**Welding positioner with a 400 mm turntable**

**Who needs it**
- Small fabrication shops that weld flanges, pipe ends and frames up to 150 kg. They run and repair their own machines.
- It turns and tilts the work so that the seam stays in the best position.

**Work and motion**
- Payload: 150 kg, centre of mass up to 100 mm off the table face, table level or upright. Rated moment about the tilt axis: 325 N m.
- Turns both ways at 0.5 to 5 rpm, with the rated load up to 40 mm off centre.
- Tilts from level to upright in steps of 15° or finer, and holds without power.
- Work 800 mm across turns freely on the upright table.
- Work is held with M10 clamps.

**Place**
- Level table 600 to 800 mm above the floor.
- Floor space 850 × 800 mm, cords and loose controls apart. Stands loaded without floor bolts.
- Under 100 kg. Moved by forklift, forks 120 × 50 mm.
- Indoors, with spatter and grinding dust.

**Connections**
- 230 V single phase, at most 250 W.
- Welding return: 200 A at 60 % duty, to a standard 35–50 mm² bayonet cable plug. The current must stay out of bearings and earth wires.

**Use and safety**
- The welder starts and stops rotation with both hands on the work, and sets speed from where he stands.
- Emergency stops at the machine and at the welder. No restart by itself. No mains in anything held or stepped on.

**Upkeep**
- Routine wear parts are changed on site with hand tools; bearings and drive come from the trade.

**Business**
- 100 a year, built to order.
- Cost to make: under €1,500.

# The design

**1. What the load asks for**

The tilt axis lies 118 mm below the table face, which leaves room for bearings under the table. On the upright table, 150 kg then gives 1,470 N × (0.118 + 0.100) m = 321 N m. With the load 40 mm off centre it peaks at about 326 N m near 80°. I size the lock for the rated 325 N m, and note that the tilting head's own weight adds an estimated 8 N m.

Rotation needs 1,470 N × 0.040 m = 59 N m.

**2. Two uprights on a low deck**

A single post would be open on one side. With the table centre 212 mm from its outer face, 150 kg would bend it sideways with 312 N m. Two uprights, 424 mm over their outer faces, share the weight.

They stand on a deck 72 mm high. The axis is 567 mm above the floor, so the level table is at 685 mm and upright work has a swing radius of 567 − 72 = 495 mm.

The feet reach 342 mm ahead of the axis. The upright load's centre lies 218 mm ahead, so it stays inside them without floor bolts.

Two ribs under the deck leave three fork openings, at least 182 mm wide and 64 mm high. At 100 a year, casting patterns don't pay. The frame is laser-cut, folded and tabbed: 4 mm S355 for the deck, 6 mm S355 for uprights, cradle and the doubler of section 3, 3 mm S235 for the walls between the uprights.

**3. Tilt by hand, held by two pins**

A tilt motor would need a reducer for 325 N m, over four times the table's drive, and a second inverter. The cost aim rules that out. Instead, a handle swings the cradle and two sprung pins lock it. Heavy work needs a self-locking hand drive after all (section 10), but no motor or inverter.

- Nine holes on an 85 mm radius give steps of 11.25°.
- Each pin carries 325 / 0.085 / 2 = 1.9 kN.
- The cradle wall is 26 mm from the upright. Bare pins would bend across that gap, so each runs in a steel guide that ends 3 mm from the wall.
- The right pin can be parked. The left one can't, so it should catch a released cradle with light work in the next hole, which is to be tested. With 150 kg the fall to that hole would bring up to 325 × 0.196 = 64 J, which the static sums below don't cover; the hand drive of section 10 must prevent it.
- Either pin may thus have to hold the full load alone, with 3.8 kN. I estimate 224 MPa at the slot ends of a bare right upright with both pins in, so one alone would bring 2 × 224 = 448 MPa, and S355 yields at 355. A 6 mm doubler is welded on outside, round the slot. At the narrowest it adds 22 mm to the upright's 29 mm: 448 × 29 / (29 + 22) = 255 MPa.
- Below the doubler, and down the left upright from its flange unit, the plate is at least 240 mm wide. Pin and bearing pull 50 mm apart and bend it with 3,800 × 50 = 190,000 N mm: 190,000 / 1,440 = 132 MPa. The hardened pin itself sees 3,800 × 6 / 98 = 233 MPa.
- The handle rod meets its slot's end at level. A stud meets the left guide 1° past the last hole, so the pins can always find it.

The cradle turns in two UCF204 flange units on C45 trunnions. Each trunnion screws into a 15 mm pad welded behind the cradle wall. With the load 40 mm to one side, the worst unit takes about 1.05 kN of the weight plus the pin's reaction of 1.9 kN: 3.0 kN. With one pin alone it would be 1.05 + 3.8 = 4.9 kN, still under the unit's static rating of about 6.6 kN.

**4. Slow rotation that holds itself**

One 60:1 worm would run the motor at 30 rpm for 0.5 rpm at the table, too slow for steady control without an encoder. Two catalogue worms, 20:1 and 30:1, give 600:1 and a motor range of 300 to 3,000 rpm.

| | Needed | Available |
|---|---|---|
| Table torque | 59 N m | 73 N m rated |
| Motor at 0.5 rpm, 25 % efficiency | 73 / (600 × 0.25) = 0.49 N m | 0.55 N m continuous |
| Motor at 5 rpm, 35 % efficiency | 0.35 N m | 0.70 N m |

The efficiencies and continuous motor torques are estimates to test. The second worm locks itself, so there is no brake. The inverter's torque limit holds the peak to 110 N m.

**5. Spindle and table**

Two 32006 taper bearings, back to back, carry the overhung load in a turned S355 housing. Their pressure centres are about 41 mm apart. The upper one sees about 1,470 × (218 − 36) / 41 = 6.5 kN, modest for this size at 5 rpm.

At the shoulder above the upper cone, the 30 mm C45 spindle bends at 1,470 × 137 / 2,651 = 76 MPa. The reducer is keyed on the spindle's tail, and a plate on two posts holds it up and takes its reaction.

The 12 mm S235 faceplate is copper plated. It has three 11 mm slots for M10 bolts, which may reach 55 mm below it before they meet the housing's flange.

**6. Keeping 200 A out of the bearings**

A return clamp on the frame would send the current through the spindle bearings. Here it runs down the spindle to a 110 mm brass ring below them. Two brushes, 40 × 16 mm each, carry 200 / 12.8 = 15.6 A/cm². A copper link on three insulators joins them to a short 35 mm² lead and the socket.

All this hangs under the cradle's closed top, away from spatter.

**7. Controls and cables**

The box sits on the left upright, away from the handle. A pedal starts rotation; a pendant sets speed and direction. Both work on low voltage. The two emergency stops break both leads of a 24 V contactor coil, and only the green button pulls it in again.

The motor cable passes the left upright in a grommet and hangs in a loop that takes up the tilt. The mains, pendant and pedal cords leave through glands under the box.

**8. Making**

- Deck, uprights, cradle, box, door: laser cut, folded, welded, powder coated.
- Cradle pilots and index holes: drilled in one jig after welding, so that weld distortion doesn't move them. The trunnion seats are faced last.
- Spindle, housing, guides, trunnions, ring, rod: turned. The spindle's bearing and ring seats are ground with its tail on a centre.
- Torque plate, brush link, brush caps: laser cut, then drilled or milled.
- Faceplate: laser cut, faced, bored and drilled, then copper plated.
- Brush holders: milled brass.
- Bought: motor, reducers, bearings, seal, plungers, brushes, insulators, socket and electrical devices.

**9. Assembly and service**

1. Weld and coat the frame; fit the plungers.
2. Join reducers, coupling shaft, motor and torque plate.
3. Fit housing, spindle, bearings and slip ring in the cradle, then the brush gear from below.
4. Slide the drive onto the spindle and screw its posts to the housing.
5. Lower the head between the uprights; fit trunnions, flange units and handle. Tighten the units with both pins centred in the first holes.
6. Fit the table, then the box, door and wiring.

A brush comes out from below after two M4 screws and the M6 screw of its lead, with its holder in place. The M6 screw has only 21 mm of room above it, so it takes a short-armed key. The drive comes off downward once the motor cable, the table and two post screws are off.

**10. Check against the brief**

- **Payload, 325 N m:** to be tested, with each pin alone. I then estimate a local peak of 255 MPa at the right upright's slot end, in S355.
- **Table and clamps:** met; 400 mm, M10 slots.
- **Speed and off-centre load:** gearing gives 0.5 to 5 rpm; 73 N m allows about 49 mm off centre. Torque at both speed ends to be tested.
- **Tilt:** range and steps met, 0 to 90° in 11.25° steps, held by pins without power. Not met for heavy work: by hand it swings only with light work on the table; see below.
- **Swing:** met; 990 mm across. The table's three eye bolts are unscrewed for flat work.
- **Table height:** met; 685 mm.
- **Floor space:** met with the bare handle; 744 × 700 mm over stop button, grip and deck tips. To be checked with the hand drive in its place.
- **Standing loaded:** met; load centre at least 120 mm inside the front edge, with the load 40 mm off centre.
- **Mass:** 87 kg specified, from my sum of the pieces. That is under 100 kg, but leaves only 100 − 87 = 13 kg for the hand drive; to be weighed with it.
- **Forks:** met; smallest opening 182 × 64 mm.
- **Supply:** 230 V met. Rated torque at 5 rpm takes 38 W / 0.35 = 109 W at the motor shaft; input under 250 W to be tested.
- **Welding return:** socket met; current path met as long as the return lead is in that socket; heating at 200 A to be tested.
- **Controls and stops:** functions met by the circuit of section 7. Both stops rely on one contactor, whose contacts could weld: whether it reaches PL c to EN ISO 13850 must be worked out, or a second one put in series.
- **Dust and spatter:** to be tested; bearings and reducers are sealed.
- **Upkeep:** met for brushes and trade parts. The slip ring is pressed on below the spindle bearings, so changing it or them needs a puller and a press.
- **Cost:** not costed, so under €1,500 isn't shown; pieces, labour and hand drive must be priced before release. Hand tilt, folded sheet and catalogue drives serve it; the tilt's hand drive and the doubler add to it.

Weak spots, both open:

- Nobody can tilt 150 kg by hand: it would take 321 / 0.142 = 2.3 kN at the handle. Heavy work is clamped on after tilting, or hangs in a crane meanwhile. If the pins are drawn without one, it swings down, so before release a self-locking hand drive must replace the bare handle, to tilt and hold the full load with both pins out, and to stop at level as the rod does now. The model still lacks it.
- The table isn't insulated from the spindle. The return lead must be in the socket, never on the frame. Only that rule keeps the current out of bearings and earth wires. Either insulation at housing and reducer must part the spindle from the earthed cradle and motor, or the buyer must be asked whether the rule will do.

design.py (build123d, millimetres) builds the pieces and their assembly, and ends with product, the parts list, where each made piece names the folder of its shop programs. Its other words: bodies: what moves as one, the first standing still; joins: how the copies of a body hold; joints: a tree, each at 0 in the pose drawn; stops: copies that meet at the end of a range; couples: gears, screws, belts and cables; cables: drawn only; order: each copy with the way it comes from, and how far; show: about six seconds of the product at work; carries: the load of its use; yearly: how many are made in a year; spec: the ratings, loads, sizes and flows of such a product; drives: what moves each axis; tools: tool points with their payload; unit: two parts of one bought reducer or screw; tolerances: datums, sizes and fits that matter, by piece. Part 1 of 3:

FILE: design.py
"""Welding positioner for kg: a hand-tilted cradle with a worm-driven 400 mm faceplate."""

import math

from build123d import *


PLATE, DECK_T, WALL_T, SHEET = 6, 4, 3, 1.5  # sheet gauges; each is bent at a radius of its own thickness
TAB_PLAY = 0.2  # round a tab in its slot
CORNER_GAP = 0.2  # between two flanges of a folded corner

# Base
BASE_Y = 8  # its middle lies this far behind the tilt axis
DECK_W, DECK_L, DECK_Z = 566, 600, 72
BASE_L, TIP_Z = 700, 26  # over the sloping tips, and their height
LASH_D, LASH_Y, LASH_Z = 16, 314, 23  # lashing holes in the tips
RIB_X, RIB_TAB, RIB_TAB_Y = 93, 46, 221
FOOT_L, FOOT_W, FOOT_R = 670, 96, 12
FOOT_Y = (BASE_L - FOOT_W) / 2
ANCHOR_D, ANCHOR_X = 12, (310, 47)

# Uprights; outlines are (y, z)
PIVOT_Z = 567
UPRIGHT_X = 212  # outer face
INNER_X = UPRIGHT_X - PLATE
UPRIGHT_TOP, UPRIGHT_NOSE, UPRIGHT_REAR = 612, -47, 300
RIGHT_FRONT = [(UPRIGHT_NOSE, 432), (33, 312), (33, DECK_Z)]
LEFT_FRONT = [(UPRIGHT_NOSE, 438), (-26, 405), (-26, DECK_Z)]
DOUBLER = [(-41, 516), (-41, 434), (-3, 377), (70, 377), (208, 505), (168, 604), (52, 604), (52, 589), (121, 589), (121, 545), (52, 545), (52, 516)]  # it leaves room for the flange unit and the plunger
DOUBLER_R, DOUBLER_PLAY = 6, 1  # its corners; round the slot, so that the rod meets the upright only
RIGHT_RAKE, LEFT_RAKE, RAKE_L, RAKE_H = (22, 174), (24, 155), 295, 29  # the folded rear edges: (angle, start), length, height
UPRIGHT_TAB, UPRIGHT_TAB_Y = 40, (80, 240)
TRUNNION_WAY = 38  # the trunnion's hexagon passes through it
WALL_Y, WALL_Z, WALL_LEDGE = 125, 201, 34  # cross wall: front face, top, width of its flange
WALL_TAB, WALL_TAB_Z, WALL_SLOT = 30, 152, 4.4
PANEL_Y, PANEL_Z, PANEL_LEDGE = 298, 335, 25  # rear panel
PANEL_HOLES, PANEL_HOLE_D = [(-147, 170), (-162, 122), (128, 278)], 6
GROMMET_D, GROMMET_BORE = 16, 12

# Tilt
TILT_STEPS = 8
TILT_STEP = 90 / TILT_STEPS
TILT = 5 * TILT_STEP
STOP_PAST, SLOT_PAST = 1, 1.5  # degrees past the last hole to the stop stud, and to the end of the rod's slot, which backs it up
INDEX_R, INDEX_D, PIN_D, PIN_TRAVEL, PIN_L = 85, 10.3, 10, 12, 41
PLUNGER_SPIGOT, PLUNGER_FLANGE, PLUNGER_BOLTS, PLUNGER_STUD = 18, 4, 42, 25
GUIDE_D, GUIDE_T, GUIDE_NOSE, GUIDE_L, GUIDE_SPIGOT, GUIDE_RECESS = 60, 10, 30, 23, 24, 4
BUTT_D, BUTT_L, BUTT_SPIGOT, BUTT_TAIL = 20, 13, 15, 9  # the stop stud
GRIP_ANGLE = {1: 78, -1: -12}
UCF_A, UCF_BOLTS, UCF_FLANGE, UCF_HUB, UCF_MID = 86, 64, 12, 25.5, 15  # UCF204
UCF_BORE, UCF_SEAT, UCF_RIM, UCF_RING, UCF_SHORT = 20, 47, 28.2, 31, 12.7
GRUB_Z, GRUB_ANGLES, GRUB_L = 28.5, (80, 200), 5
CRADLE_W, CRADLE_L, CRADLE_TOP, CRADLE_DEEP = 360, 242, 41, 83
CRADLE_APEX, APEX_R = 178, 20  # the side walls run down to a rounded point
LEFT_CHEEK = 103  # the left wall ends this far under the pivot, to clear the motor
CRADLE_X = CRADLE_W / 2
UNDER_TOP = CRADLE_TOP - PLATE
SPOT_D, SPOT_DEEP = 34, 1  # the trunnion's seat, faced after welding square to the index holes
TRUNNION_AF, TRUNNION_HEX, TRUNNION_L = 30, 19, 67
TRUNNION_PILOT, TRUNNION_THREAD, TRUNNION_TAIL = 18, 16, 22
TRUNNION_NECK, TRUNNION_SHOULDER = 26, 32
PAD_L, PAD_W, PAD_T = 100, 50, 15  # behind each trunnion
HANDLE_R, ROD_D, ROD_SLOT, GRIP_AT = 142, 12, 14, 95  # lengths along the rod count from the cradle's outer face
ROD_SEAT, ROD_TAIL, ROD_THREAD, BOSS_D, BOSS_SPIGOT, BOSS_L = 24, 42, 8, 32, 20, 30
GRIP_D, GRIP_L, GRIP_THREAD, GRIP_BORE = 22, 65, 10, 28
ROD_L = GRIP_AT + GRIP_BORE - 4
ROD_KEY, ROD_KEY_DEEP, ROD_DRILL, ROD_DRILL_DEEP = 5, 5, 5.1, 7  # a hexagon socket under the grip

# Table; heights count from the tilt axis along the spindle
TABLE_D, TABLE_T, TABLE_FACE = 400, 12, 118
TABLE_ANGLE = 57
SLOT_W, SLOT_FROM, SLOT_TO = 11, 62, 172  # for M10 clamping bolts
EYE_R, EYE_THREAD, EYE_ANGLES = 152, 12, (60, 180, 300)
SPIGOT_D, HUB_PCD = 60, 82
HUB_TOP = TABLE_FACE - TABLE_T

# Spindle and its housing; the table is screwed to the spindle's flange, steel on steel
HUB_D, HUB_T = 98, 14
HUB_UNDER = HUB_TOP - HUB_T
TAPER_BORE, TAPER_OD, TAPER_T, TAPER_CUP = 30, 55, 17, 13  # 32006
UPPER_CUP, LOWER_CUP = 64, 50  # the shoulders that the cups stand on
SEAL_D, SEAL_OD, SEAL_W = 55, 70, 8  # the upper cone passes through it
HOUSING_D, HOUSING_NECK, HOUSING_WAIST, HOUSING_TOP, HOUSING_END = 76, 84, 49, HUB_UNDER - 1, UNDER_TOP
HOUSING_FLANGE, HOUSING_FLANGE_T, HOUSING_PCD = 154, 10, 130
POST_ANGLES, HOUSING_ANGLES = (90, 270), (0, 135, 180, 225)  # no screw head lies over a brush holder
SHIELD_T, SHIELD_BORE, BACKING_D, BACKING_T, LOCKNUT_D, LOCKNUT_T, LOCKNUT_PITCH = 0.5, 30.1, 42, 2.5, 45, 9, 1.5
SHIELD_Z = LOWER_CUP - TAPER_T - SHIELD_T
LOCKNUT_TOP = SHIELD_Z - BACKING_T
THREAD_FROM = LOCKNUT_TOP - LOCKNUT_T - 2  # the slip ring's shoulder
TAIL_D, TAIL_FROM, TAIL_END = 18, 1, -83
TAIL_KEY = (6, 56, 3.5)  # DIN 6885 A: width, length, depth in the shaft

# Drive: the motor turns a size 030 worm reducer (20:1) on a size 040 (30:1)
FIRST_RATIO, SECOND_RATIO = 20, 30
POST_L, POST_AF, POST_STUD, POST_TAP, TORQUE_PLATE_T, TORQUE_ARM = 35, 13, 10, 18, 8, 20
TORQUE_PLATE_Z = UNDER_TOP - POST_L - TORQUE_PLATE_T
BIG_CENTRES, BIG_FACE, BIG_SHAFT, BIG_SPIGOT, BIG_PCD, BIG_FLANGE_T = 40, 36.5, 39, 60, 75, 8
SMALL_CENTRES, SMALL_FACE, SMALL_SHAFT, SMALL_SPIGOT, SMALL_PCD = 30, 29, 31.5, 55, 65
SMALL_INPUT, SMALL_FLANGE_T = 55, 5
WORM_Z = TORQUE_PLATE_Z - BIG_FACE
COUPLING_D, COUPLING_L, COLLAR_D, COLLAR_T, STUB_D, STUB_L = 14, 60, 18, 3, 11, 23
COUPLING_KEY, STUB_KEY = (5, 25, 3), (4, 16, 2.5)
MOTOR_X, MOTOR_Y = -120, BIG_CENTRES - SMALL_CENTRES
MOTOR_Z = WORM_Z - SMALL_INPUT
MOTOR_D, MOTOR_L, MOTOR_FLANGE, MOTOR_SPIGOT, MOTOR_PCD, MOTOR_SHAFT = 110, 172, 80, 50, 65, 9  # IEC 56 B14
COWL_L, MOTOR_GLAND = 60, (54, 74, -52)

# Welding return; it hangs inside the cradle, under the closed top, between the lower bearing and the reducer
RING_D, RING_L, RING_WEB, RING_DISH, RING_SEAT, RING_TIGHT, PULLER_PCD = 110, 20, 16, 96, 24, 0.05, 60
RING_END = THREAD_FROM - RING_WEB
RING_TOP = RING_END + RING_L
LEAD_AT = (128, 0)  # the lead's lug under the link
SOCKET_X, SOCKET_Z, SOCKET_D, SOCKET_FLATS = LEAD_AT[0], -5, 24, 21  # in the cradle's rear wall
BRUSH_W, BRUSH_H, BRUSH_L, BRUSH_PLAY = 40, 16, 25, 0.2
HOLDER_FROM, HOLDER_TO, HOLDER_W, HOLDER_H = 58, 97, 64, 20
HOLDER_ANGLES, HOLDER_SCREW_X, HOLDER_SCREW_Y = (-45, 45), 68, 26
CAP_T, CAP_TAP, CAP_DRILL, PIGTAIL_SLOT, PIGTAIL_AT = 6, 17, 20, 8, (84, 42)
SPRING_D, SPRING_WIRE, SPRING_COILS, SPRING_FREE, SPRING_SEAT, SPRING_SEAT_D, SPRING_Y = 12, 1, 6, 32, 2, 12.5, 13
BRUSH_BACK = RING_D / 2 + BRUSH_L
SPRING_FROM = BRUSH_BACK - SPRING_SEAT
SPRING_FITTED = HOLDER_TO + SPRING_SEAT - SPRING_FROM
PILLAR_AF, PILLAR_H, PILLAR_TAP, PILLARS = 20, 30, 12, [(30, -94), (100, 0), (30, 94)]  # the standoff insulators that the link hangs on
PILLAR_STUD, PILLAR_FOOT, PILLAR_SUNK = 10, 7.5, 1.5  # their weld studs, and the recess for a stud's foot
LINK_T, LINK_FROM, LINK_TO, LINK_Y, LINK_CORNER, LINK_EAR = 4, 20, 112, 104, 70, 22
LINK_TOP = UNDER_TOP - PILLAR_H
LINK_Z = LINK_TOP - LINK_T
BRUSH_RISE = (BRUSH_H + BRUSH_PLAY) / 2
BRUSH_Z = LINK_TOP + BRUSH_RISE
LEAD_LUG, PIGTAIL_LUG, EARTH_LUG = (8.4, 16, 2.4, 31, 10.6), (6.5, 11, 1.2, 20, 8.2), (6.4, 11, 0.8, 16, 4.4)  # bore, width, thickness, length, barrel

# Control box; places are (u, v) as one faces its door, depths count from its back
BOX_W, BOX_H, BOX_DEEP, BOX_Y, BOX_Z = 240, 280, 124, 92, 281
BOX_STUDS = (200, 250)
MOUTH_W, MOUTH_H, LIP_H = 188, 236, 20
DOOR_W, DOOR_H, DOOR_DEEP, DOOR_IN, DOOR_BEVEL = 234, 274, 19.5, 148, 8
DOOR_OUT = DOOR_IN + SHEET
GASKET_T, GASKET_W = 6, 12
HINGE_U, HINGE_DEPTH, HINGE_V, HINGE_R, HINGE_PIN, HINGE_PIN_L = 110.5, 134, (-95, 92), 4.5, 4, 12
HINGE_T, HINGE_SEAT, HINGE_EYE, HINGE_TAB, HINGE_TAB_U = 4, 3.97, 4.2, 4, -10
KEEPER_AT = (80, 138)  # the keeper (u, depth) passes under the lip: a shut door can't be lifted off
CLINCH = {4: (5.4, 7.9, 2), 6: (8.7, 11, 4)}  # self-clinching nuts: hole, outside, height
CLINCH_HOLE = CLINCH[4][0]
DEVICE_HOLE, NOTCH_W, NOTCH_OVER = 22.3, 3.2, 24.1  # IEC 60947-5-1, 22 mm devices, with the notch that keeps them from turning
LOCK_FLATS = 20
EARTH_STUD, EARTH_FLANGE, EARTH_FLANGE_T = 16, 14, 2
STOP_AT, TWIN_AT, LOCK_AT, SWITCH_AT, LAMP_AT = (-58, 62), (-13, 62), (-66, -14), (-48, -84), (60, -88)
DOOR_EARTH_AT, BOX_EARTH_AT, EARTH_NOTCH = (45, 70), (76, -64), (72, 30)
BOND_U, BOND_DEPTH, BOND_Z = 44, 50, 105  # the earth strap's studs, under the box and on the upright
GLAND_AT, GLAND_HOLE = [(-74, 44), (-44, 34), (-14, 24), (16, 34)], 16.3  # (u, depth) for mains, pendant, pedal and motor
MOTOR_CABLE_AT = (BOX_Y - GLAND_AT[3][0], 90)
MOUNT_W, MOUNT_H, MOUNT_T, MOUNT_SCREWS, STANDOFF_L, STANDOFF_D = 180, 226, 2, (164, 210), 8, 7.1
MOUNT_TOP = STANDOFF_L + MOUNT_T
INVERTER_AT, INVERTER_SIZE, INVERTER_SCREWS = (44, 30), (68, 112, 90), 124
RAIL_U, RAIL_V, RAIL_L, RAIL_SCREWS, RAIL_H = -40, (45, -62), 98, 80, 7.5  # EN 60715, 35 x 7.5
BREAKER_U, SUPPLY_U, CONTACTOR_U, TERMINAL_PITCH, TERMINALS = -72, -45, -13.5, 6, 15

# Pedal, pendant and plug lie on the floor behind the machine
PEDAL_AT, PENDANT_AT, PLUG_AT = (-90, 425), (-40, 520), (80, 575)
HANK_AT, HANK_R, HANK_TURNS, HANK_PITCH = (-25, 730), (90, 80, 70), 4.75, 10  # the spare length of the mains, pendant and pedal cords

BASE = (Align.CENTER, Align.CENTER, Align.MIN)
HANG = (Align.CENTER, Align.CENTER, Align.MAX)
SIDES = (1, -1)  # right, left


def polar(r, degrees):
    return r * math.cos(math.radians(degrees)), r * math.sin(math.radians(degrees))


def circle_of(diameter, count, first=0):
    return [polar(diameter / 2, first + 360 * k / count) for k in range(count)]


def corners(w, h):
    return [(w / 2, h / 2), (-w / 2, h / 2), (-w / 2, -h / 2), (w / 2, -h / 2)]


def near(sketch, *points):
    return [sketch.vertices().sort_by_distance((*p, 0))[0] for p in points]


def swung(x, y, degrees):
    return polar(math.hypot(x, y), math.degrees(math.atan2(y, x)) + degrees)


def flatted(d, flats):
    """A round with two flats."""
    with BuildSketch() as shape:
        Circle(d / 2)
        Rectangle(flats, d, mode=Mode.INTERSECT)
    return shape.sketch


INDEX_HOLES = [polar(INDEX_R, -k * TILT_STEP) for k in range(TILT_STEPS + 1)]
BUTT_AT = polar(INDEX_R, -90 - STOP_PAST - 2 * math.degrees(math.asin((BUTT_D + GUIDE_NOSE) / 4 / INDEX_R)))  # it meets the guide's nose once the last hole has passed the pin
POSTS, HOUSING_SCREWS = [[polar(HOUSING_PCD / 2, a) for a in angles] for angles in (POST_ANGLES, HOUSING_ANGLES)]
BIG_BOLTS, HUB_SCREWS, PULLER_HOLES = circle_of(BIG_PCD, 4, 45), circle_of(HUB_PCD, 4), circle_of(PULLER_PCD, 2)
SINK_D = {6: 13.5, 8: 18}  # countersinks for ISO 10642
EYES = [polar(EYE_R, a) for a in EYE_ANGLES]
HOLDER_SCREWS = [(HOLDER_SCREW_X, s * HOLDER_SCREW_Y) for s in SIDES]
LINK_SCREWS = [swung(x, y, a) for a in HOLDER_ANGLES for x, y in HOLDER_SCREWS]
PIGTAIL_SCREWS = [swung(PIGTAIL_AT[0], s * PIGTAIL_AT[1], a) for s, a in zip(SIDES, HOLDER_ANGLES)]
MOUNT_NUTS = [(INVERTER_AT[0], INVERTER_AT[1] + s * INVERTER_SCREWS / 2) for s in SIDES] + [(RAIL_U + s * RAIL_SCREWS / 2, v) for v in RAIL_V for s in SIDES]


# ---------------------------------------------------------------- sheet and plate
def leaf(width, t, height, radius=0):
    """A plain flange, from the end of its bend to its height."""
    with BuildSketch() as face:
        with Locations((0, (height + 2 * t) / 2)):
            Rectangle(width, height - 2 * t)
        if radius:
            fillet(face.vertices().group_by(Axis.Y)[-1], radius)
    return face.sketch


def flange(a, b, t, face, way=1):
    """A right-angle bend on the edge a-b of a sheet that lies to its left, up (1) or down (-1), and the flange beyond it.
    face is drawn with x along the edge from its middle, and y as the height over the sheet's far side."""
    a, b = Vector(a), Vector(b)
    along = (b - a).normalized()
    out = Vector(along.Y, -along.X, 0)
    with BuildPart() as fold:
        with BuildSketch(Plane(a, x_dir=out, z_dir=-along)):
            with Locations((0, 2 * t)):
                Circle(2 * t)
                Circle(t, mode=Mode.SUBTRACT)
            Rectangle(2 * t, 2 * t, align=Align.MIN, mode=Mode.INTERSECT)
        extrude(amount=-(b - a).length)
        with BuildSketch(Plane((a + b) / 2 + out * t, x_dir=along, z_dir=out)):
            add(face)
        extrude(amount=t, dir=out)
        if way < 0:
            mirror(about=Plane.XY.offset(t / 2), mode=Mode.REPLACE)
    return fold.part


def tray(w, h, depth):  # a shallow box of sheet; its corners are welded and dressed, but drawn open
    with BuildPart() as box:
        floor = corners(w - 4 * SHEET, h - 4 * SHEET)
        with BuildSketch():
            Polygon(*floor, align=None)
        extrude(amount=SHEET)
        for a, b, width in zip(floor, floor[1:] + floor[:1], (w, h, w, h)):
            add(flange(a, b, SHEET, leaf(width - 2 * SHEET - CORNER_GAP, SHEET, depth)))
    return box.part


def make_deck():
    half, drop = DECK_W / 2 - 2 * DECK_T, DECK_Z - DECK_T
    with BuildSketch() as skirt:
        tip = [(DECK_L / 2, 2 * DECK_T), (BASE_L / 2, DECK_Z - TIP_Z), (BASE_L / 2, drop)]
        Polygon(*tip, *[(-x, y) for x, y in reversed(tip)], align=None)
        with Locations(*[(s * LASH_Y, DECK_Z - LASH_Z) for s in SIDES]):
            Circle(LASH_D / 2, mode=Mode.SUBTRACT)
    with BuildPart() as deck:
        with BuildSketch():
            Rectangle(2 * half, DECK_L)
            with GridLocations(2 * RIB_X, 2 * RIB_TAB_Y, 2, 2):
                Rectangle(DECK_T + 2 * TAB_PLAY, RIB_TAB + 2 * TAB_PLAY, mode=Mode.SUBTRACT)
            with Locations(*[(s * (UPRIGHT_X - PLATE / 2), y - BASE_Y) for s in SIDES for y in UPRIGHT_TAB_Y]):
                Rectangle(PLATE + 2 * TAB_PLAY, UPRIGHT_TAB + 2 * TAB_PLAY, mode=Mode.SUBTRACT)
        extrude(amount=DECK_T)
        for s in SIDES:
            add(flange((s * half, -s * DECK_L / 2), (s * half, s * DECK_L / 2), DECK_T, skirt.sketch, -1))
    return deck.part


def make_deck_rib():
    top = DECK_Z - DECK_T
    with BuildPart() as rib:
        with BuildSketch():
            tip = [(BASE_L / 2, DECK_T), (BASE_L / 2, TIP_Z), (DECK_L / 2, top - DECK_T), (DECK_L / 2, top)]
            Polygon(*tip, *[(-x, y) for x, y in reversed(tip)], align=None)
            with Locations(*[(s * RIB_TAB_Y, top + DECK_T / 2) for s in SIDES]):
                Rectangle(RIB_TAB, DECK_T)
            with Locations(*[(s * LASH_Y, LASH_Z) for s in SIDES]):
                Circle(LASH_D / 2, mode=Mode.SUBTRACT)
        extrude(amount=DECK_T)
    return rib.part


def make_foot_strip():
    with BuildPart() as foot:
        with BuildSketch():
            RectangleRounded(FOOT_L, FOOT_W, FOOT_R)
            with Locations(*[(s * x, 0) for s in SIDES for x in ANCHOR_X]):
                Circle(ANCHOR_D / 2, mode=Mode.SUBTRACT)
        extrude(amount=DECK_T)
    return foot.part


def upright(front, rake, rake_y, way):
    """What both uprights share: the outline with its tabs, the folded rear edge, and the holes of bearing and plunger."""
    crest = Vector(rake_y, UPRIGHT_TOP)
    down = Vector(*polar(1, rake - 90))
    heel = crest + down * ((UPRIGHT_REAR - rake_y) / down.X)
    with BuildPart() as plate:
        with BuildSketch() as outline:
            Polygon((UPRIGHT_REAR, DECK_Z), (heel.X, heel.Y), (crest.X, crest.Y), (UPRIGHT_NOSE, UPRIGHT_TOP), *front, align=None)
            fillet(near(outline, (UPRIGHT_NOSE, UPRIGHT_TOP), *front[:2]), 12)
            with Locations(*[(y, DECK_Z - DECK_T / 2) for y in UPRIGHT_TAB_Y]):
                Rectangle(UPRIGHT_TAB, DECK_T)
            with Locations((WALL_Y - TAB_PLAY, WALL_TAB_Z)):  # the wall's tab lies against the front of its slot; the weld fills the rest
                Rectangle(WALL_SLOT, WALL_TAB + 2 * TAB_PLAY, align=(Align.MIN, Align.CENTER), mode=Mode.SUBTRACT)
            with Locations((0, PIVOT_Z)):
                Circle(TRUNNION_WAY / 2, mode=Mode.SUBTRACT)
                with GridLocations(UCF_BOLTS, UCF_BOLTS, 2, 2):
                    Circle(11 / 2, mode=Mode.SUBTRACT)
            with Locations((INDEX_R, PIVOT_Z)):
                Circle(GUIDE_SPIGOT / 2 + TAB_PLAY, mode=Mode.SUBTRACT)
                with GridLocations(PLUNGER_BOLTS, 1, 2, 1):
                    Circle(6.6 / 2, mode=Mode.SUBTRACT)
        extrude(amount=PLATE)
        add(flange(crest + down * RAKE_L, crest, PLATE, leaf(RAKE_L, PLATE, RAKE_H, 8), way))
    return plate.part


def rod_path():
    """The middle of the handle rod's slot."""
    short = math.degrees((ROD_SLOT - ROD_D) / 2 / HANDLE_R)  # the slot's lower end stops the rod at a level table
    with BuildLine(mode=Mode.PRIVATE) as path:
        CenterArc((0, PIVOT_Z), HANDLE_R, short - 90, 90 - 2 * short + SLOT_PAST)
    return path.edge()


def make_right_upright():
    with BuildPart() as plate:
        add(upright(RIGHT_FRONT, *RIGHT_RAKE, 1))
        with BuildSketch():
            SlotArc(rod_path(), ROD_SLOT)
        extrude(amount=PLATE, dir=(0, 0, 1), mode=Mode.SUBTRACT)
    return plate.part


def make_slot_doubler():  # welded round its outer edge to the right upright, so that either pin alone holds the rated load
    with BuildPart() as plate:
        with BuildSketch() as outline:
            Polygon(*DOUBLER, align=None)
            fillet(outline.vertices(), DOUBLER_R)
        extrude(amount=PLATE)
        with BuildSketch():
            SlotArc(rod_path(), ROD_SLOT + 2 * DOUBLER_PLAY)
        extrude(amount=PLATE, dir=(0, 0, 1), mode=Mode.SUBTRACT)
    return plate.part


def make_left_upright():
    with BuildPart() as plate:
        add(upright(LEFT_FRONT, *LEFT_RAKE, -1))
        with BuildSketch():
            with Locations((BOX_Y, BOX_Z)):
                with GridLocations(*BOX_STUDS, 2, 2):
                    Circle(10 / 2)
            with Locations(MOTOR_CABLE_AT):
                Circle(GROMMET_D / 2)
        extrude(amount=PLATE, mode=Mode.SUBTRACT)
    return plate.part


def make_cross_wall():
    top = WALL_Z - 2 * WALL_T
    with BuildPart() as wall:
        with BuildSketch():
            with Locations((0, (top + DECK_Z) / 2)):
                Rectangle(2 * INNER_X, top - DECK_Z)
            with Locations((0, WALL_TAB_Z)):
                Rectangle(2 * UPRIGHT_X, WALL_TAB)
        extrude(amount=WALL_T)
        add(flange((INNER_X, top), (-INNER_X, top), WALL_T, leaf(2 * INNER_X, WALL_T, WALL_LEDGE), -1))
    return wall.part


def make_rear_panel():
    top = PANEL_Z - 2 * WALL_T
    with BuildPart() as panel:
        with BuildSketch():
            with Locations((0, (top + DECK_Z) / 2)):
                Rectangle(2 * INNER_X, top - DECK_Z)
            with Locations(*PANEL_HOLES):
                Circle(PANEL_HOLE_D / 2, mode=Mode.SUBTRACT)
        extrude(amount=WALL_T)
        add(flange((INNER_X, top), (-INNER_X, top), WALL_T, leaf(2 * INNER_X, WALL_T, PANEL_LEDGE)))
    return panel.part


def make_cradle():  # one folded plate; its four corners are welded, but drawn open
    top = corners(CRADLE_W - 4 * PLATE, CRADLE_L - 4 * PLATE)
    half = CRADLE_L / 2 - PLATE - CORNER_GAP
    with BuildSketch() as cheek:
        apex = (0, CRADLE_TOP + CRADLE_APEX)
        Polygon((-half, 2 * PLATE), (half, 2 * PLATE), (half, CRADLE_DEEP), apex, (-half, CRADLE_DEEP), align=None)
        fillet(near(cheek, apex), APEX_R)
    with BuildSketch() as short_cheek:
        add(cheek.sketch)
        Rectangle(CRADLE_L, 2 * (CRADLE_TOP + LEFT_CHEEK), mode=Mode.INTERSECT)
        fillet(short_cheek.vertices().group_by(Axis.Y)[-1], APEX_R)
    front = leaf(CRADLE_W, PLATE, CRADLE_DEEP)
    with BuildSketch() as rear:
        add(front)
        with Locations((-SOCKET_X, CRADLE_TOP - SOCKET_Z)):
            add(flatted(SOCKET_D + 2 * TAB_PLAY, SOCKET_FLATS + 2 * TAB_PLAY), mode=Mode.SUBTRACT)
    with BuildPart() as cradle:
        with BuildSketch():
            Polygon(*top, align=None)
            Circle(HOUSING_D / 2 + TAB_PLAY, mode=Mode.SUBTRACT)
            with Locations(*POSTS, *HOUSING_SCREWS):
                Circle(9 / 2, mode=Mode.SUBTRACT)
        extrude(amount=PLATE)
        for a, b, face in zip(top, top[1:] + top[:1], (rear.sketch, short_cheek.sketch, front, cheek.sketch)):
            add(flange(a, b, PLATE, face, -1))
        pivot = Plane((0, 0, -UNDER_TOP), x_dir=(0, 1, 0), z_dir=(1, 0, 0))
        with BuildSketch(pivot):
            Circle(TRUNNION_PILOT / 2)
            with Locations(*INDEX_HOLES):
                Circle(INDEX_D / 2)
        extrude(amount=CRADLE_W, both=True, mode=Mode.SUBTRACT)
        for s in SIDES:
            with BuildSketch(pivot.offset(s * CRADLE_X)):
                Circle(SPOT_D / 2)
            extrude(amount=-s * SPOT_DEEP, mode=Mode.SUBTRACT)
        with BuildSketch(pivot):
            with Locations((0, -HANDLE_R)):
                Circle(BOSS_SPIGOT / 2 + TAB_PLAY)
        extrude(amount=CRADLE_W, mode=Mode.SUBTRACT)
        with BuildSketch(pivot):
            with Locations(BUTT_AT):
                Circle(BUTT_SPIGOT / 2 + TAB_PLAY)
        extrude(amount=-CRADLE_W, mode=Mode.SUBTRACT)
    return cradle.part


def make_trunnion_pad():  # welded inside each side wall: it is the trunnion's nut, and spreads its moment
    with BuildPart() as pad:
        with BuildSketch():
            RectangleRounded(PAD_L, PAD_W, 10)
            Circle(TRUNNION_THREAD / 2, mode=Mode.SUBTRACT)  # M16
        extrude(amount=PAD_T)
    return pad.part


def make_torque_plate():  # its screws lie flush, under the slip ring
    with BuildPart() as plate:
        with BuildSketch():
            Circle(BIG_PCD / 2 + 10)
            SlotCenterToCenter(HOUSING_PCD, TORQUE_ARM, rotation=POST_ANGLES[0])
            Circle(BIG_SPIGOT / 2 + TAB_PLAY, mode=Mode.SUBTRACT)
            with Locations(*POSTS):
                Circle(8 / 2, mode=Mode.SUBTRACT)  # M8
        extrude(amount=TORQUE_PLATE_T)
        with Locations(*[(x, y, TORQUE_PLATE_T) for x, y in BIG_BOLTS]):
            CounterSinkHole(6.6 / 2, SINK_D[6] / 2, counter_sink_angle=90)
    return plate.part


def make_brush_link():  # carries both holders, is their floor, and takes their current to the lead
    with BuildPart() as link:
        with BuildSketch():
            half = [(LINK_TO, LINK_Y - LINK_CORNER), (LINK_TO - LINK_CORNER, LINK_Y), (LINK_FROM, LINK_Y)]
            Polygon(*half, *[(x, -y) for x, y in reversed(half)], align=None)
            with Locations((LEAD_AT[0] - LINK_EAR / 2, LEAD_AT[1])):
                SlotCenterToCenter(LINK_EAR, LINK_EAR)
            Circle(HOLDER_FROM, mode=Mode.SUBTRACT)
            for places, d in ((LINK_SCREWS, 5.5), (PILLARS, 7.5), (PIGTAIL_SCREWS, CLINCH[6][0]), ([LEAD_AT], 9)):
                with Locations(*places):
                    Circle(d / 2, mode=Mode.SUBTRACT)
        extrude(amount=LINK_T)
    return link.part


def make_brush_cap():  # closes the holder's back; its screws take hold before the springs press
    with BuildPart() as cap:
        with BuildSketch():
            Rectangle(HOLDER_W, HOLDER_H, align=(Align.CENTER, Align.MIN))
            SlotCenterToCenter(2 * BRUSH_RISE + 2, PIGTAIL_SLOT, rotation=90, mode=Mode.SUBTRACT)
            with Locations(*[(s * HOLDER_SCREW_Y, HOLDER_H / 2) for s in SIDES]):
                Circle(4.5 / 2, mode=Mode.SUBTRACT)
        extrude(amount=CAP_T)
        with Locations(*[(s * SPRING_Y, BRUSH_RISE) for s in SIDES]):
            Cylinder(SPRING_SEAT_D / 2, SPRING_SEAT, align=BASE, mode=Mode.SUBTRACT)
    return cap.part


def make_control_box():
    with BuildPart() as box:
        add(tray(BOX_W, BOX_H, BOX_DEEP - SHEET))
        with GridLocations(*MOUNT_SCREWS, 2, 2):
            Cylinder(STANDOFF_D / 2, SHEET, align=BASE, mode=Mode.SUBTRACT)
        with BuildSketch(Plane.XZ.offset(BOX_H / 2)):
            with Locations(*GLAND_AT):
                Circle(GLAND_HOLE / 2)
        extrude(amount=-SHEET, mode=Mode.SUBTRACT)
    return box.part


def make_box_frame():
    with BuildPart() as frame:
        with BuildSketch():
            RectangleRounded(BOX_W, BOX_H, 2)
            RectangleRounded(MOUTH_W, MOUTH_H, SHEET, mode=Mode.SUBTRACT)
            with Locations(*[(HINGE_U + HINGE_TAB_U, v - HINGE_T / 2) for v in HINGE_V]):  # for the lugs' tabs
                Rectangle(HINGE_TAB + 2 * TAB_PLAY, HINGE_T + 2 * TAB_PLAY, mode=Mode.SUBTRACT)
        extrude(amount=SHEET)
    return frame.part


def make_box_lip():  # two of these stand round the mouth and press into the door's gasket
    with BuildPart() as lip:
        with BuildSketch():
            with Locations((CORNER_GAP, 0)):
                Rectangle(MOUTH_H - SHEET - CORNER_GAP, LIP_H, align=(Align.MIN, Align.CENTER))
        extrude(amount=SHEET)
        add(flange((MOUTH_H - SHEET, -LIP_H / 2), (MOUTH_H - SHEET, LIP_H / 2), SHEET, leaf(LIP_H, SHEET, MOUTH_W + SHEET - CORNER_GAP)))
    return lip.part


BEVEL_SET = math.tan(math.radians(45 / 2))  # how far a 45 degree bend sets back, for each mm of its radius
DOOR_FLAT = DOOR_W / 2 - DOOR_BEVEL - 2 * SHEET * BEVEL_SET  # half the width between the bevels' bends


def door_section(inset):
    """Across the door, as (u, depth behind its face): the outside, or what lies so far within it."""
    half = [(DOOR_W / 2 - DOOR_BEVEL - inset * BEVEL_SET, inset), (DOOR_W / 2 - inset, DOOR_BEVEL + inset * BEVEL_SET), (DOOR_W / 2 - inset, DOOR_DEEP)]
    with BuildSketch() as section:
        Polygon(*half, *[(-u, depth) for u, depth in reversed(half)], align=None)
        fillet(section.vertices().filter_by(lambda v: v.Y < DOOR_DEEP), 2 * SHEET - inset)
    return section.sketch


def make_door():  # its upright edges are bevelled by two bends each; its corners are welded and dressed, but drawn open
    edge = DOOR_H / 2 - 2 * SHEET
    with BuildSketch() as rim:
        add(door_section(0))
        Rectangle(DOOR_W, 4 * SHEET, mode=Mode.SUBTRACT)
    with BuildPart() as door:
        with BuildSketch(Plane((0, 0, SHEET), x_dir=(1, 0, 0), z_dir=(0, 1, 0))):
            add(door_section(0))
            add(door_section(SHEET), mode=Mode.SUBTRACT)
        extrude(amount=edge + SHEET - CORNER_GAP / 2, both=True)
        for s in SIDES:
            with BuildSketch(Plane((0, s * edge, SHEET), x_dir=(s, 0, 0), z_dir=(0, s, 0))):  # room for the bends of top and bottom
                Polygon((-DOOR_FLAT - 2 * SHEET, 0), (DOOR_FLAT + 2 * SHEET, 0), (DOOR_FLAT, 2 * SHEET), (-DOOR_FLAT, 2 * SHEET), align=None)
            extrude(amount=SHEET, mode=Mode.SUBTRACT)
            add(flange((s * DOOR_FLAT, s * edge), (-s * DOOR_FLAT, s * edge), SHEET, rim.sketch, -1))
        with BuildSketch():
            with Locations(STOP_AT, TWIN_AT, SWITCH_AT, LAMP_AT):
                Circle(DEVICE_HOLE / 2)
                Rectangle(NOTCH_W, NOTCH_OVER - DEVICE_HOLE / 2, align=(Align.CENTER, Align.MIN))
            with Locations(LOCK_AT):
                add(flatted(DEVICE_HOLE, LOCK_FLATS + TAB_PLAY))
        extrude(amount=SHEET, mode=Mode.SUBTRACT)
        with BuildSketch(Plane.XZ.offset(DOOR_H / 2)):
            with Locations((KEEPER_AT[0], KEEPER_AT[1] - DOOR_IN)):
                Circle(CLINCH_HOLE / 2)
        extrude(amount=-SHEET, mode=Mode.SUBTRACT)
    return door.part


def make_door_gasket():
    with BuildPart() as gasket:
        with BuildSketch():
            RectangleRounded(MOUTH_W + SHEET + GASKET_W, MOUTH_H + SHEET + GASKET_W, 8)
            RectangleRounded(MOUTH_W + SHEET - GASKET_W, MOUTH_H + SHEET - GASKET_W, 3, mode=Mode.SUBTRACT)
        extrude(amount=GASKET_T)
    return gasket.part


def make_box_lug():  # a gooseneck, which the door's rim swings under
    foot, back, throat = BOX_DEEP - HINGE_DEPTH, -13, -6.5
    with BuildPart() as lug:
        with BuildSketch():
            Polygon((back, foot), (throat, foot), (throat, -3), (0, -3), (0, HINGE_R), (back, HINGE_R), align=None)
            with Locations((HINGE_TAB_U, foot - SHEET / 2)):
                Rectangle(HINGE_TAB, SHEET)
            Circle(HINGE_R)
            Circle(HINGE_SEAT / 2, mode=Mode.SUBTRACT)
        extrude(amount=HINGE_T)
    return lug.part


def make_door_lug():  # it lies in the door's bevel
    rise = DOOR_IN - HINGE_DEPTH
    bevel = DOOR_BEVEL - 1
    with BuildPart() as lug:
        with BuildSketch():
            Polygon((-HINGE_R, 0), (HINGE_R, 0), (HINGE_R, rise - bevel), (HINGE_R - bevel - 0.5, rise), (-2 * HINGE_R, rise), align=None)
            Circle(HINGE_R)
            Circle(HINGE_EYE / 2, mode=Mode.SUBTRACT)
        extrude(amount=HINGE_T)
    return lug.part


def make_mounting_plate():
    with BuildPart() as plate:
        with BuildSketch():
            RectangleRounded(MOUNT_W, MOUNT_H, 4)
            with GridLocations(*MOUNT_SCREWS, 2, 2):
                Circle(5 / 2, mode=Mode.SUBTRACT)
            with Locations(BOX_EARTH_AT):
                RectangleRounded(*EARTH_NOTCH, 4, mode=Mode.SUBTRACT)
            with Locations(*MOUNT_NUTS):
                Circle(CLINCH_HOLE / 2, mode=Mode.SUBTRACT)
        extrude(amount=MOUNT_T)
    return plate.part


# ---------------------------------------------------------------- turned and milled; profiles are (radius, z)
def turned(*profile):
    with BuildPart() as part:
        with BuildSketch(Plane.XZ):
            Polygon(*profile, align=None)
        revolve(axis=Axis.Z)
    return part.part


def keyway(key, shaft_d, z):
    """The room of a DIN 6885 A key on the +x side of a shaft."""
    width, length, depth = key
    with BuildPart() as room:
        with BuildSketch(Plane((shaft_d / 2 - depth, 0, z), x_dir=(0, 0, 1), z_dir=(1, 0, 0))):
            SlotOverall(length, width)
        extrude(amount=2 * depth)
    return room.part


SLIP = 0.01  # off a shaft's radius, for a sliding fit
TIGHT = 0.008  # on a shaft's radius, for a press fit
JOURNAL = UCF_BORE / 2 - SLIP  # h7, for the UCF204 insert
TRUNNION_OUT = [(JOURNAL - 0.5, TRUNNION_L), (JOURNAL, TRUNNION_L - 0.5), (JOURNAL, TRUNNION_SHOULDER), (TRUNNION_NECK / 2, TRUNNION_SHOULDER),
                (TRUNNION_NECK / 2, TRUNNION_HEX), (TRUNNION_AF / 2 - 0.5, TRUNNION_HEX), (TRUNNION_AF / 2 + 2.5, TRUNNION_HEX - 2)]
PILOT_END = SPOT_DEEP - PLATE + 0.5
TRUNNION_IN = [(TRUNNION_THREAD / 2 - 1.5, -TRUNNION_TAIL), (TRUNNION_THREAD / 2, 1.5 - TRUNNION_TAIL), (TRUNNION_THREAD / 2, PILOT_END), (TRUNNION_PILOT / 2 - 0.5, PILOT_END),
               (TRUNNION_PILOT / 2 - SLIP, PILOT_END + 0.5), (TRUNNION_PILOT / 2 - SLIP, 0), (TRUNNION_AF / 2 - 0.5, 0), (TRUNNION_AF / 2 + 2.5, 2)]
TRUNNION_RELIEF = (6.5, PILOT_END - 3, PILOT_END)  # radius, from, to


def relief(radius, start, end):
    """The room of a thread's relief groove."""
    return turned((radius, start), (radius + 2, start), (radius + 2, end), (radius, end))


def make_trunnion():
    with BuildPart() as trunnion:
        add(turned((0, -TRUNNION_TAIL), *TRUNNION_IN, *reversed(TRUNNION_OUT), (0, TRUNNION_L)))
        with BuildSketch():
            RegularPolygon(TRUNNION_AF / 2, 6, major_radius=False)
        extrude(amount=TRUNNION_L, both=True, mode=Mode.INTERSECT)
        add(relief(*TRUNNION_RELIEF), mode=Mode.SUBTRACT)
    return trunnion.part


GUIDE_OUTER = [(GUIDE_SPIGOT / 2 - 0.3, PLATE), (GUIDE_SPIGOT / 2, PLATE - 0.3), (GUIDE_SPIGOT / 2, 0), (GUIDE_D / 2, 0)]
GUIDE_INNER = [(GUIDE_NOSE / 2 - 0.5, -GUIDE_L), (GUIDE_NOSE / 2, 0.5 - GUIDE_L), (GUIDE_NOSE / 2, -GUIDE_T), (GUIDE_D / 2 - 1, -GUIDE_T), (GUIDE_D / 2, 1 - GUIDE_T)]
GUIDE_SEAT = [(PLUNGER_SPIGOT / 2 + 0.3, PLATE), (PLUNGER_SPIGOT / 2, PLATE - 0.3), (PLUNGER_SPIGOT / 2, PLATE - GUIDE_RECESS), (PIN_D / 2, PLATE - GUIDE_RECESS)]  # H8, for the plunger's spigot


def make_pin_guide():  # welded into the upright; it centres the plunger, and carries the pin close to the cradle
    with BuildPart() as guide:
        add(turned((PIN_D / 2, -GUIDE_L), *GUIDE_INNER, *reversed(GUIDE_OUTER), *GUIDE_SEAT))  # 10 H8
        with GridLocations(PLUNGER_BOLTS, 1, 2, 1):
            Cylinder(6 / 2, GUIDE_T, align=HANG, mode=Mode.SUBTRACT)  # M6
    return guide.part


BUTT_IN = [(BUTT_SPIGOT / 2 - 0.5, -BUTT_TAIL), (BUTT_SPIGOT / 2, 0.5 - BUTT_TAIL), (BUTT_SPIGOT / 2, 0), (BUTT_D / 2, 0)]
BUTT_OUT = [(BUTT_D / 2 - 0.5, BUTT_L), (BUTT_D / 2, BUTT_L - 0.5)]


def make_stop_stud():  # welded into the left wall, it stops the upright table on the pin guide's nose
    with BuildPart() as stud:
        add(turned((0, -BUTT_TAIL), *BUTT_IN, *reversed(BUTT_OUT), (0, BUTT_L)))
    return stud.part


ROD_IN = [(ROD_THREAD / 2 - 0.8, -ROD_TAIL), (ROD_THREAD / 2, 0.8 - ROD_TAIL), (ROD_THREAD / 2, -ROD_SEAT), (ROD_D / 2 - 0.4, -ROD_SEAT),
          (ROD_D / 2 - 2 * SLIP, 0.4 - ROD_SEAT), (ROD_D / 2 - 2 * SLIP, 0), (ROD_D / 2, 0.5)]
ROD_OUT = [(GRIP_THREAD / 2 - 1, ROD_L), (GRIP_THREAD / 2, ROD_L - 1), (GRIP_THREAD / 2, GRIP_AT), (ROD_D / 2, GRIP_AT)]
ROD_RELIEF, TAIL_RELIEF = (3.9, GRIP_AT, GRIP_AT + 3), (3.1, -ROD_SEAT - 3, -ROD_SEAT)


def drill_point(d):
    return d / 2 / math.tan(math.radians(118 / 2))


def make_handle_rod():  # it stops the level table, and backs up the stop stud: no thread lies where it bends most
    floor = ROD_L - ROD_DRILL_DEEP
    with BuildPart() as rod:
        add(turned((0, -ROD_TAIL), *ROD_IN, *reversed(ROD_OUT), (ROD_DRILL / 2, ROD_L), (ROD_DRILL / 2, floor), (0, floor - drill_point(ROD_DRILL))))
        add(relief(*ROD_RELIEF), mode=Mode.SUBTRACT)
        add(relief(*TAIL_RELIEF), mode=Mode.SUBTRACT)
        with BuildSketch(Plane.XY.offset(ROD_L)):  # a key holds the rod while its nut is tightened
            RegularPolygon(ROD_KEY / 2, 6, major_radius=False)
        extrude(amount=-ROD_KEY_DEEP, mode=Mode.SUBTRACT)
    return rod.part


BOSS_OUT = [(BOSS_SPIGOT / 2 - 0.3, 0), (BOSS_SPIGOT / 2, -0.3), (BOSS_SPIGOT / 2, -PLATE), (BOSS_D / 2, -PLATE)]
BOSS_BACK = [(BOSS_D / 2 - 1, -BOSS_L), (BOSS_D / 2, 1 - BOSS_L)]
BOSS_BORE = [(ROD_D / 2 + 0.5, 0), (ROD_D / 2, -0.5), (ROD_D / 2, -ROD_SEAT), (8.5 / 2, -ROD_SEAT)]  # H8


def make_handle_boss():  # welded inside the right wall, flush with its outer face
    with BuildPart() as boss:
        add(turned(*BOSS_OUT, *reversed(BOSS_BACK), (BOSS_BORE[-1][0], -BOSS_L), *reversed(BOSS_BORE)))
    return boss.part


CONE_BACK, SHOULDER_R = UPPER_CUP + TAPER_T, 0.8
CREST, SNUG, PRESSED = TAPER_BORE / 2 - 0.02, TAPER_BORE / 2 + 0.005, TAPER_BORE / 2 + TIGHT  # M30 x 1.5 6g; k5, for the cone that the locknut draws on; m5, for the upper cone
THREAD_END = SHIELD_Z - 1  # it runs out under the backing ring, so that the grease shield has a full seat
SPINDLE_TAIL = [(TAIL_D / 2 - 1, TAIL_END), (TAIL_D / 2 - SLIP, TAIL_END + 1), (TAIL_D / 2 - SLIP, TAIL_FROM)]  # in the reducer's 18 H8 bore
SPINDLE_RING = [(RING_SEAT / 2 - 0.7, TAIL_FROM), ((RING_SEAT + RING_TIGHT) / 2, RING_END), ((RING_SEAT + RING_TIGHT) / 2, THREAD_FROM)]  # v7: the brass stays tight to 120 C
SPINDLE_THREAD = [(CREST - 1, THREAD_FROM), (CREST, THREAD_FROM + 1), (CREST, THREAD_END)]
SPINDLE_SEATS = [(SNUG, THREAD_END + 0.5), (SNUG, UPPER_CUP - 4), (PRESSED, UPPER_CUP - 1), (PRESSED, CONE_BACK)]
SPINDLE_LAND = [(SEAL_D / 2 - 2, CONE_BACK), (SEAL_D / 2, CONE_BACK + 3), (SEAL_D / 2, HUB_UNDER)]
SPINDLE_FLANGE = [(HUB_D / 2 - 1, HUB_UNDER), (HUB_D / 2, HUB_UNDER + 1)]
SPINDLE_HEAD = [(SPIGOT_D / 2 - 0.5, TABLE_FACE), (SPIGOT_D / 2 - SLIP, TABLE_FACE - 0.5), (SPIGOT_D / 2 - SLIP, HUB_TOP), (HUB_D / 2 - 0.5, HUB_TOP), (HUB_D / 2, HUB_TOP - 0.5)]  # 60 g6
CENTRE_MOUTH, CENTRE_PILOT, CENTRE_DEEP = 6.7, 3.2, 7  # DIN 332 A, in the tail


def centre_hole(z, inward):
    cone = (CENTRE_MOUTH - CENTRE_PILOT) / 2 / math.tan(math.radians(30))
    return [(r, z + inward * deep) for r, deep in ((CENTRE_MOUTH / 2, 0), (CENTRE_PILOT / 2, cone), (CENTRE_PILOT / 2, CENTRE_DEEP), (0, CENTRE_DEEP + drill_point(CENTRE_PILOT)))]


def make_spindle():  # its spigot centres the table, and it carries the welding current past both bearings
    with BuildPart() as spindle:
        with BuildSketch(Plane.XZ) as section:
            Polygon(*reversed(centre_hole(TAIL_END, 1)), *SPINDLE_TAIL, *SPINDLE_RING, *SPINDLE_THREAD, *SPINDLE_SEATS, *SPINDLE_LAND, *SPINDLE_FLANGE, *reversed(SPINDLE_HEAD),
                    (0, TABLE_FACE), align=None)
            fillet(near(section, SPINDLE_SEATS[-1]), SHOULDER_R)
        revolve(axis=Axis.Z)
        add(keyway(TAIL_KEY, TAIL_D, WORM_Z), mode=Mode.SUBTRACT)
        with BuildSketch(Plane.XY.offset(HUB_UNDER)):
            with Locations(*HUB_SCREWS):
                Circle(8 / 2)  # M8
        extrude(amount=HUB_T, mode=Mode.SUBTRACT)
    return spindle.part


FLANGE_TOP = CRADLE_TOP + HOUSING_FLANGE_T
SEAL_FLOOR, CUP_TOP = HOUSING_TOP - SEAL_W, UPPER_CUP + TAPER_CUP
CUP_SEAT = TAPER_OD / 2 - 0.025  # R7
HOUSING_UPPER = [(HOUSING_NECK / 2 - 1, HOUSING_TOP), (HOUSING_NECK / 2, HOUSING_TOP - 1), (HOUSING_NECK / 2, FLANGE_TOP + 3), (HOUSING_NECK / 2 + 3, FLANGE_TOP),
                 (HOUSING_FLANGE / 2 - 1, FLANGE_TOP), (HOUSING_FLANGE / 2, FLANGE_TOP - 1)]
HOUSING_LOWER = [(HOUSING_D / 2 - 1, HOUSING_END), (HOUSING_D / 2, HOUSING_END + 1), (HOUSING_D / 2, CRADLE_TOP), (HOUSING_FLANGE / 2 - 0.5, CRADLE_TOP), (HOUSING_FLANGE / 2, CRADLE_TOP + 0.5)]
UPPER_BORE = [(SEAL_OD / 2 + 0.5, HOUSING_TOP), (SEAL_OD / 2, HOUSING_TOP - 1), (SEAL_OD / 2, SEAL_FLOOR), (SEAL_OD / 2 - 4, SEAL_FLOOR), (SEAL_OD / 2 - 4, CUP_TOP + 1),
              (TAPER_OD / 2 + 0.5, CUP_TOP + 1), (CUP_SEAT, CUP_TOP), (CUP_SEAT, UPPER_CUP), (HOUSING_WAIST / 2, UPPER_CUP)]  # H8 for the seal
LOWER_BORE = [(TAPER_OD / 2 + 0.5, HOUSING_END), (CUP_SEAT, HOUSING_END + 1), (CUP_SEAT, LOWER_CUP), (HOUSING_WAIST / 2, LOWER_CUP)]


def make_bearing_housing():  # nothing stands on its flange, so the table's clamping bolts may reach 55 under the plate
    with BuildPart() as housing:
        add(turned(*HOUSING_LOWER, *reversed(HOUSING_UPPER), *UPPER_BORE, *reversed(LOWER_BORE)))
        with BuildSketch(Plane.XY.offset(CRADLE_TOP)):
            with Locations(*HOUSING_SCREWS):
                Circle(8 / 2)  # M8
        extrude(amount=HOUSING_FLANGE_T, mode=Mode.SUBTRACT)
        with Locations(*[(x, y, FLANGE_TOP) for x, y in POSTS]):
            CounterSinkHole(9 / 2, SINK_D[8] / 2, HOUSING_FLANGE_T, 90)
    return housing.part


TABLE_EDGE = 0.5

def make_faceplate():
    with BuildPart() as table:
        with BuildSketch():
            Circle(TABLE_D / 2)
            Circle(SPIGOT_D / 2, mode=Mode.SUBTRACT)  # H7
        extrude(amount=TABLE_T)
        chamfer(table.edges().filter_by(GeomType.CIRCLE), TABLE_EDGE)
        with BuildSketch():
            with PolarLocations((SLOT_FROM + SLOT_TO) / 2, 3):
                SlotCenterToCenter(SLOT_TO - SLOT_FROM, SLOT_W)
            with Locations(*EYES):
                Circle(EYE_THREAD / 2)
        extrude(amount=TABLE_T, mode=Mode.SUBTRACT)
        with Locations(*[(x, y, TABLE_T) for x, y in HUB_SCREWS]):
            CounterSinkHole(9 / 2, SINK_D[8] / 2, counter_sink_angle=90)
    return table.part


COUPLING_LONG = [(COUPLING_D / 2 - 0.8, -COUPLING_L), (COUPLING_D / 2 - SLIP, 0.8 - COUPLING_L), (COUPLING_D / 2 - SLIP, 0), (COLLAR_D / 2, 0)]
COUPLING_STUB = [(STUB_D / 2 - 0.8, COLLAR_T + STUB_L), (STUB_D / 2 - SLIP, COLLAR_T + STUB_L - 0.8), (STUB_D / 2 - SLIP, COLLAR_T), (COLLAR_D / 2, COLLAR_T)]
CENTRE_HOLE = 2.5  # deep, 60 degrees
COUPLING_KEY_Z, STUB_KEY_Z = -SMALL_SHAFT, COLLAR_T + STUB_L / 2


def make_coupling_shaft():  # its collar is shut in between the two hollow shafts
    with BuildPart() as shaft:
        add(turned((0, CENTRE_HOLE - COUPLING_L), (CENTRE_HOLE * math.tan(math.radians(30)), -COUPLING_L), *COUPLING_LONG, *reversed(COUPLING_STUB), (0, COLLAR_T + STUB_L)))
        add(keyway(COUPLING_KEY, COUPLING_D, COUPLING_KEY_Z), mode=Mode.SUBTRACT)
        add(keyway(STUB_KEY, STUB_D, STUB_KEY_Z), mode=Mode.SUBTRACT)
    return shaft.part


RING_OUT = [(RING_D / 2 - 1, RING_TOP), (RING_D / 2, RING_TOP - 1), (RING_D / 2, RING_END + 1), (RING_D / 2 - 1, RING_END)]
RING_BORE = [(RING_DISH / 2 + 0.5, RING_TOP), (RING_DISH / 2, RING_TOP - 0.5), (RING_DISH / 2, THREAD_FROM), (RING_SEAT / 2 + 0.5, THREAD_FROM), (RING_SEAT / 2, THREAD_FROM - 0.5),
             (RING_SEAT / 2, RING_END + 0.5), (RING_SEAT / 2 + 0.5, RING_END)]  # 24 H7


def make_slip_ring():  # pressed on the spindle under the locknut; its dish keeps the bearings' grease off the track
    with BuildPart() as ring:
        add(turned(*reversed(RING_OUT), *RING_BORE))
        with Locations(*[(x, y, THREAD_FROM) for x, y in PULLER_HOLES]):
            Hole(6 / 2, RING_WEB)  # M6, for a puller
    return ring.part


def make_brush_holder():  # a channel, open at both ends
    with BuildPart() as holder:
        with BuildSketch(Plane.YZ.offset(HOLDER_FROM)):
            Rectangle(HOLDER_W, HOLDER_H, align=(Align.CENTER, Align.MIN))
            Rectangle(BRUSH_W + BRUSH_PLAY, BRUSH_H + BRUSH_PLAY, align=(Align.CENTER, Align.MIN), mode=Mode.SUBTRACT)
        extrude(amount=HOLDER_TO - HOLDER_FROM)
        with Locations(*HOLDER_SCREWS):
            Cylinder(5 / 2, HOLDER_H, align=BASE, mode=Mode.SUBTRACT)  # M5
        with Locations(*[Pos(HOLDER_TO, y, HOLDER_H / 2) * Rot(0, 90, 0) for _, y in HOLDER_SCREWS]):
            add(turned((0, 0), (0, -CAP_DRILL - drill_point(3.3)), (3.3 / 2, -CAP_DRILL), (3.3 / 2, -CAP_TAP), (4 / 2, -CAP_TAP), (4 / 2, 0)), mode=Mode.SUBTRACT)  # M4
    return holder.part


def make_brush_spring():  # two press each new brush with 12 N apiece
    with BuildPart() as spring:
        with BuildSketch():
            Circle(SPRING_D / 2)
            Circle(SPRING_D / 2 - SPRING_WIRE, mode=Mode.SUBTRACT)
        extrude(amount=SPRING_FITTED)
    return spring.part


# ---------------------------------------------------------------- bought: fasteners
# thread: cap head, its key, hexagon across flats, bolt head, nut, nut with nylon insert, washer (bore, outside, thickness)
METRIC = {4: (7, 3, 7, 2.8, 3.2, 5, (4.3, 9, 0.8)), 5: (8.5, 4, 8, 3.5, 4.7, 6.5, (5.3, 10, 1)), 6: (10, 5, 10, 4, 5.2, 7, (6.4, 12, 1.6)),
          8: (13, 6, 13, 5.3, 6.8, 9.2, (8.4, 16, 1.6)), 10: (16, 8, 16, 6.4, 8.4, 11.4, (10.5, 20, 2)), 12: (18, 10, 18, 7.5, 10.8, 14.4, (13, 24, 2.5)),
          16: (24, 14, 24, 10, 14.8, 19.6, (17, 30, 3))}
WASHER = {d: row[6][2] for d, row in METRIC.items()}


def hexagon(flats, start, end, bore=0):
    with BuildPart() as part:
        r, edge = flats / math.sqrt(3) + 0.01, flats / 16
        add(turned((bore / 2, start), (flats / 2 - 0.1, start), (r, start + edge), (r, end - edge), (flats / 2 - 0.1, end), (bore / 2, end)))
        with BuildSketch(Plane.XY.offset(start)):
            RegularPolygon(flats / 2, 6, major_radius=False)
        extrude(amount=end - start, mode=Mode.INTERSECT)
    return part.part


def tube(bore, outside, start, end):
    return turned((bore / 2, start), (outside / 2, start), (outside / 2, end), (bore / 2, end))


def socket_screw(d, length, head, key, deep):
    """head: its profile from the shank up to the top."""
    top = head[-1][1]
    with BuildPart() as screw:
        add(turned((0, -length), (0.4 * d, -length), (d / 2, 0.1 * d - length), *head, (0, top)))
        with BuildSketch(Plane.XY.offset(top)):
            RegularPolygon(key / 2, 6, major_radius=False)
        extrude(amount=-deep, mode=Mode.SUBTRACT)
    return screw.part


def cap_screw(d, length):
    r, key = METRIC[d][0] / 2, METRIC[d][1]
    return socket_screw(d, length, [(d / 2, 0), (r, 0), (r, 0.9 * d), (r - 0.09 * d, d)], key, 0.55 * d)


def sunk_screw(d, length):  # ISO 10642
    return socket_screw(d, length, [(d / 2, -0.62 * d), (1.12 * d, 0)], {6: 4, 8: 5}[d], 0.44 * d)


def button_screw(d, length):  # ISO 7380
    return socket_screw(d, length, [(d / 2, 0), (0.95 * d, 0), (0.95 * d, 0.08 * d), (0.72 * d, 0.36 * d), (0.42 * d, 0.55 * d)], 0.6 * d, 0.31 * d)


def make_plunger_stud():  # M6
    return turned((0, -PLUNGER_STUD), (2.4, -PLUNGER_STUD), (3, 0.6 - PLUNGER_STUD), (3, 0), (0, 0))


def clinch_nut(d):
    hole, outside, high = CLINCH[d]
    return turned((d / 2, -0.9), (hole / 2, -0.9), (hole / 2, 0), (outside / 2, 0), (outside / 2, high), (d / 2, high))


def make_torque_post():  # M8, tapped at the top and with a stud below
    end = -POST_L - POST_STUD
    with BuildPart() as post:
        add(hexagon(POST_AF, -POST_L, 0))
        add(turned((0, end), (3.2, end), (4, end + 0.8), (4, -POST_L), (0, -POST_L)))
        Cylinder(8 / 2, POST_TAP, align=HANG, mode=Mode.SUBTRACT)
    return post.part


def make_grub_screw():  # ISO 4026 M6 x 5
    return socket_screw(6, GRUB_L, [(3, 0)], 3, 2)


def hex_bolt(d, length):
    with BuildPart() as bolt:
        add(hexagon(METRIC[d][2], 0, METRIC[d][3]))
        add(turned((0, -length), (0.4 * d, -length), (d / 2, 0.1 * d - length), (d / 2, 0), (0, 0)))
    return bolt.part


def nut(d, nylon=False):
    flats, _, high, locked = METRIC[d][2:6]
    with BuildPart() as part:
        add(hexagon(flats, 0, high, d))
        if nylon:
            add(turned((d / 2, high), (0.47 * flats, high), (0.4 * flats, locked), (d / 2, locked)))
    return part.part


def washer(d):
    bore, outside, t = METRIC[d][6]
    return tube(bore, outside, 0, t)


def make_dome_nut():  # DIN 1587 M6
    with BuildPart() as part:
        add(hexagon(10, 0, 4.8))
        add(tube(0, 9.5, 4.8, 7.25))
        with Locations((0, 0, 7.25)):
            Sphere(4.75, arc_size1=0, align=BASE)
        Cylinder(3, 8.5, align=BASE, mode=Mode.SUBTRACT)
    return part.part


def weld_stud(d, length, foot, foot_t):
    return turned((0, 0), (foot / 2, 0), (foot / 2, foot_t), (d / 2, foot_t), (d / 2, length - 0.6), (d / 2 - 0.6, length), (0, length))


def parallel_key(key):
    width, length, _ = key
    with BuildPart() as part:
        with BuildSketch():
            SlotOverall(length, width)
        extrude(amount=width)
    return part.part


def make_eye_bolt():  # DIN 580 M12
    with BuildPart() as bolt:
        add(turned((0, -20.5), (5, -20.5), (6, -19.5), (6, 0), (15, 0), (15, 6), (13, 8), (4, 11), (0, 11)))
        with Locations(Location((0, 0, 28), (90, 0, 0))):
            Torus(21, 5.5)
    return bolt.part


def grommet(panel):  # push-in, with a bead behind the panel
    r, lip = GROMMET_D / 2, GROMMET_D / 2 + 2
    return turned((GROMMET_BORE / 2, 2), (lip - 1, 2), (lip, 1), (lip, 0), (r, 0), (r, -panel), (r + 0.9, -panel), (r - 0.5, -panel - 2), (GROMMET_BORE / 2, -panel - 2))


# ---------------------------------------------------------------- bought: bearings, plungers, grip
NIPPLE = Location((0, 32, UCF_MID + 4), (-90, 0, 0))
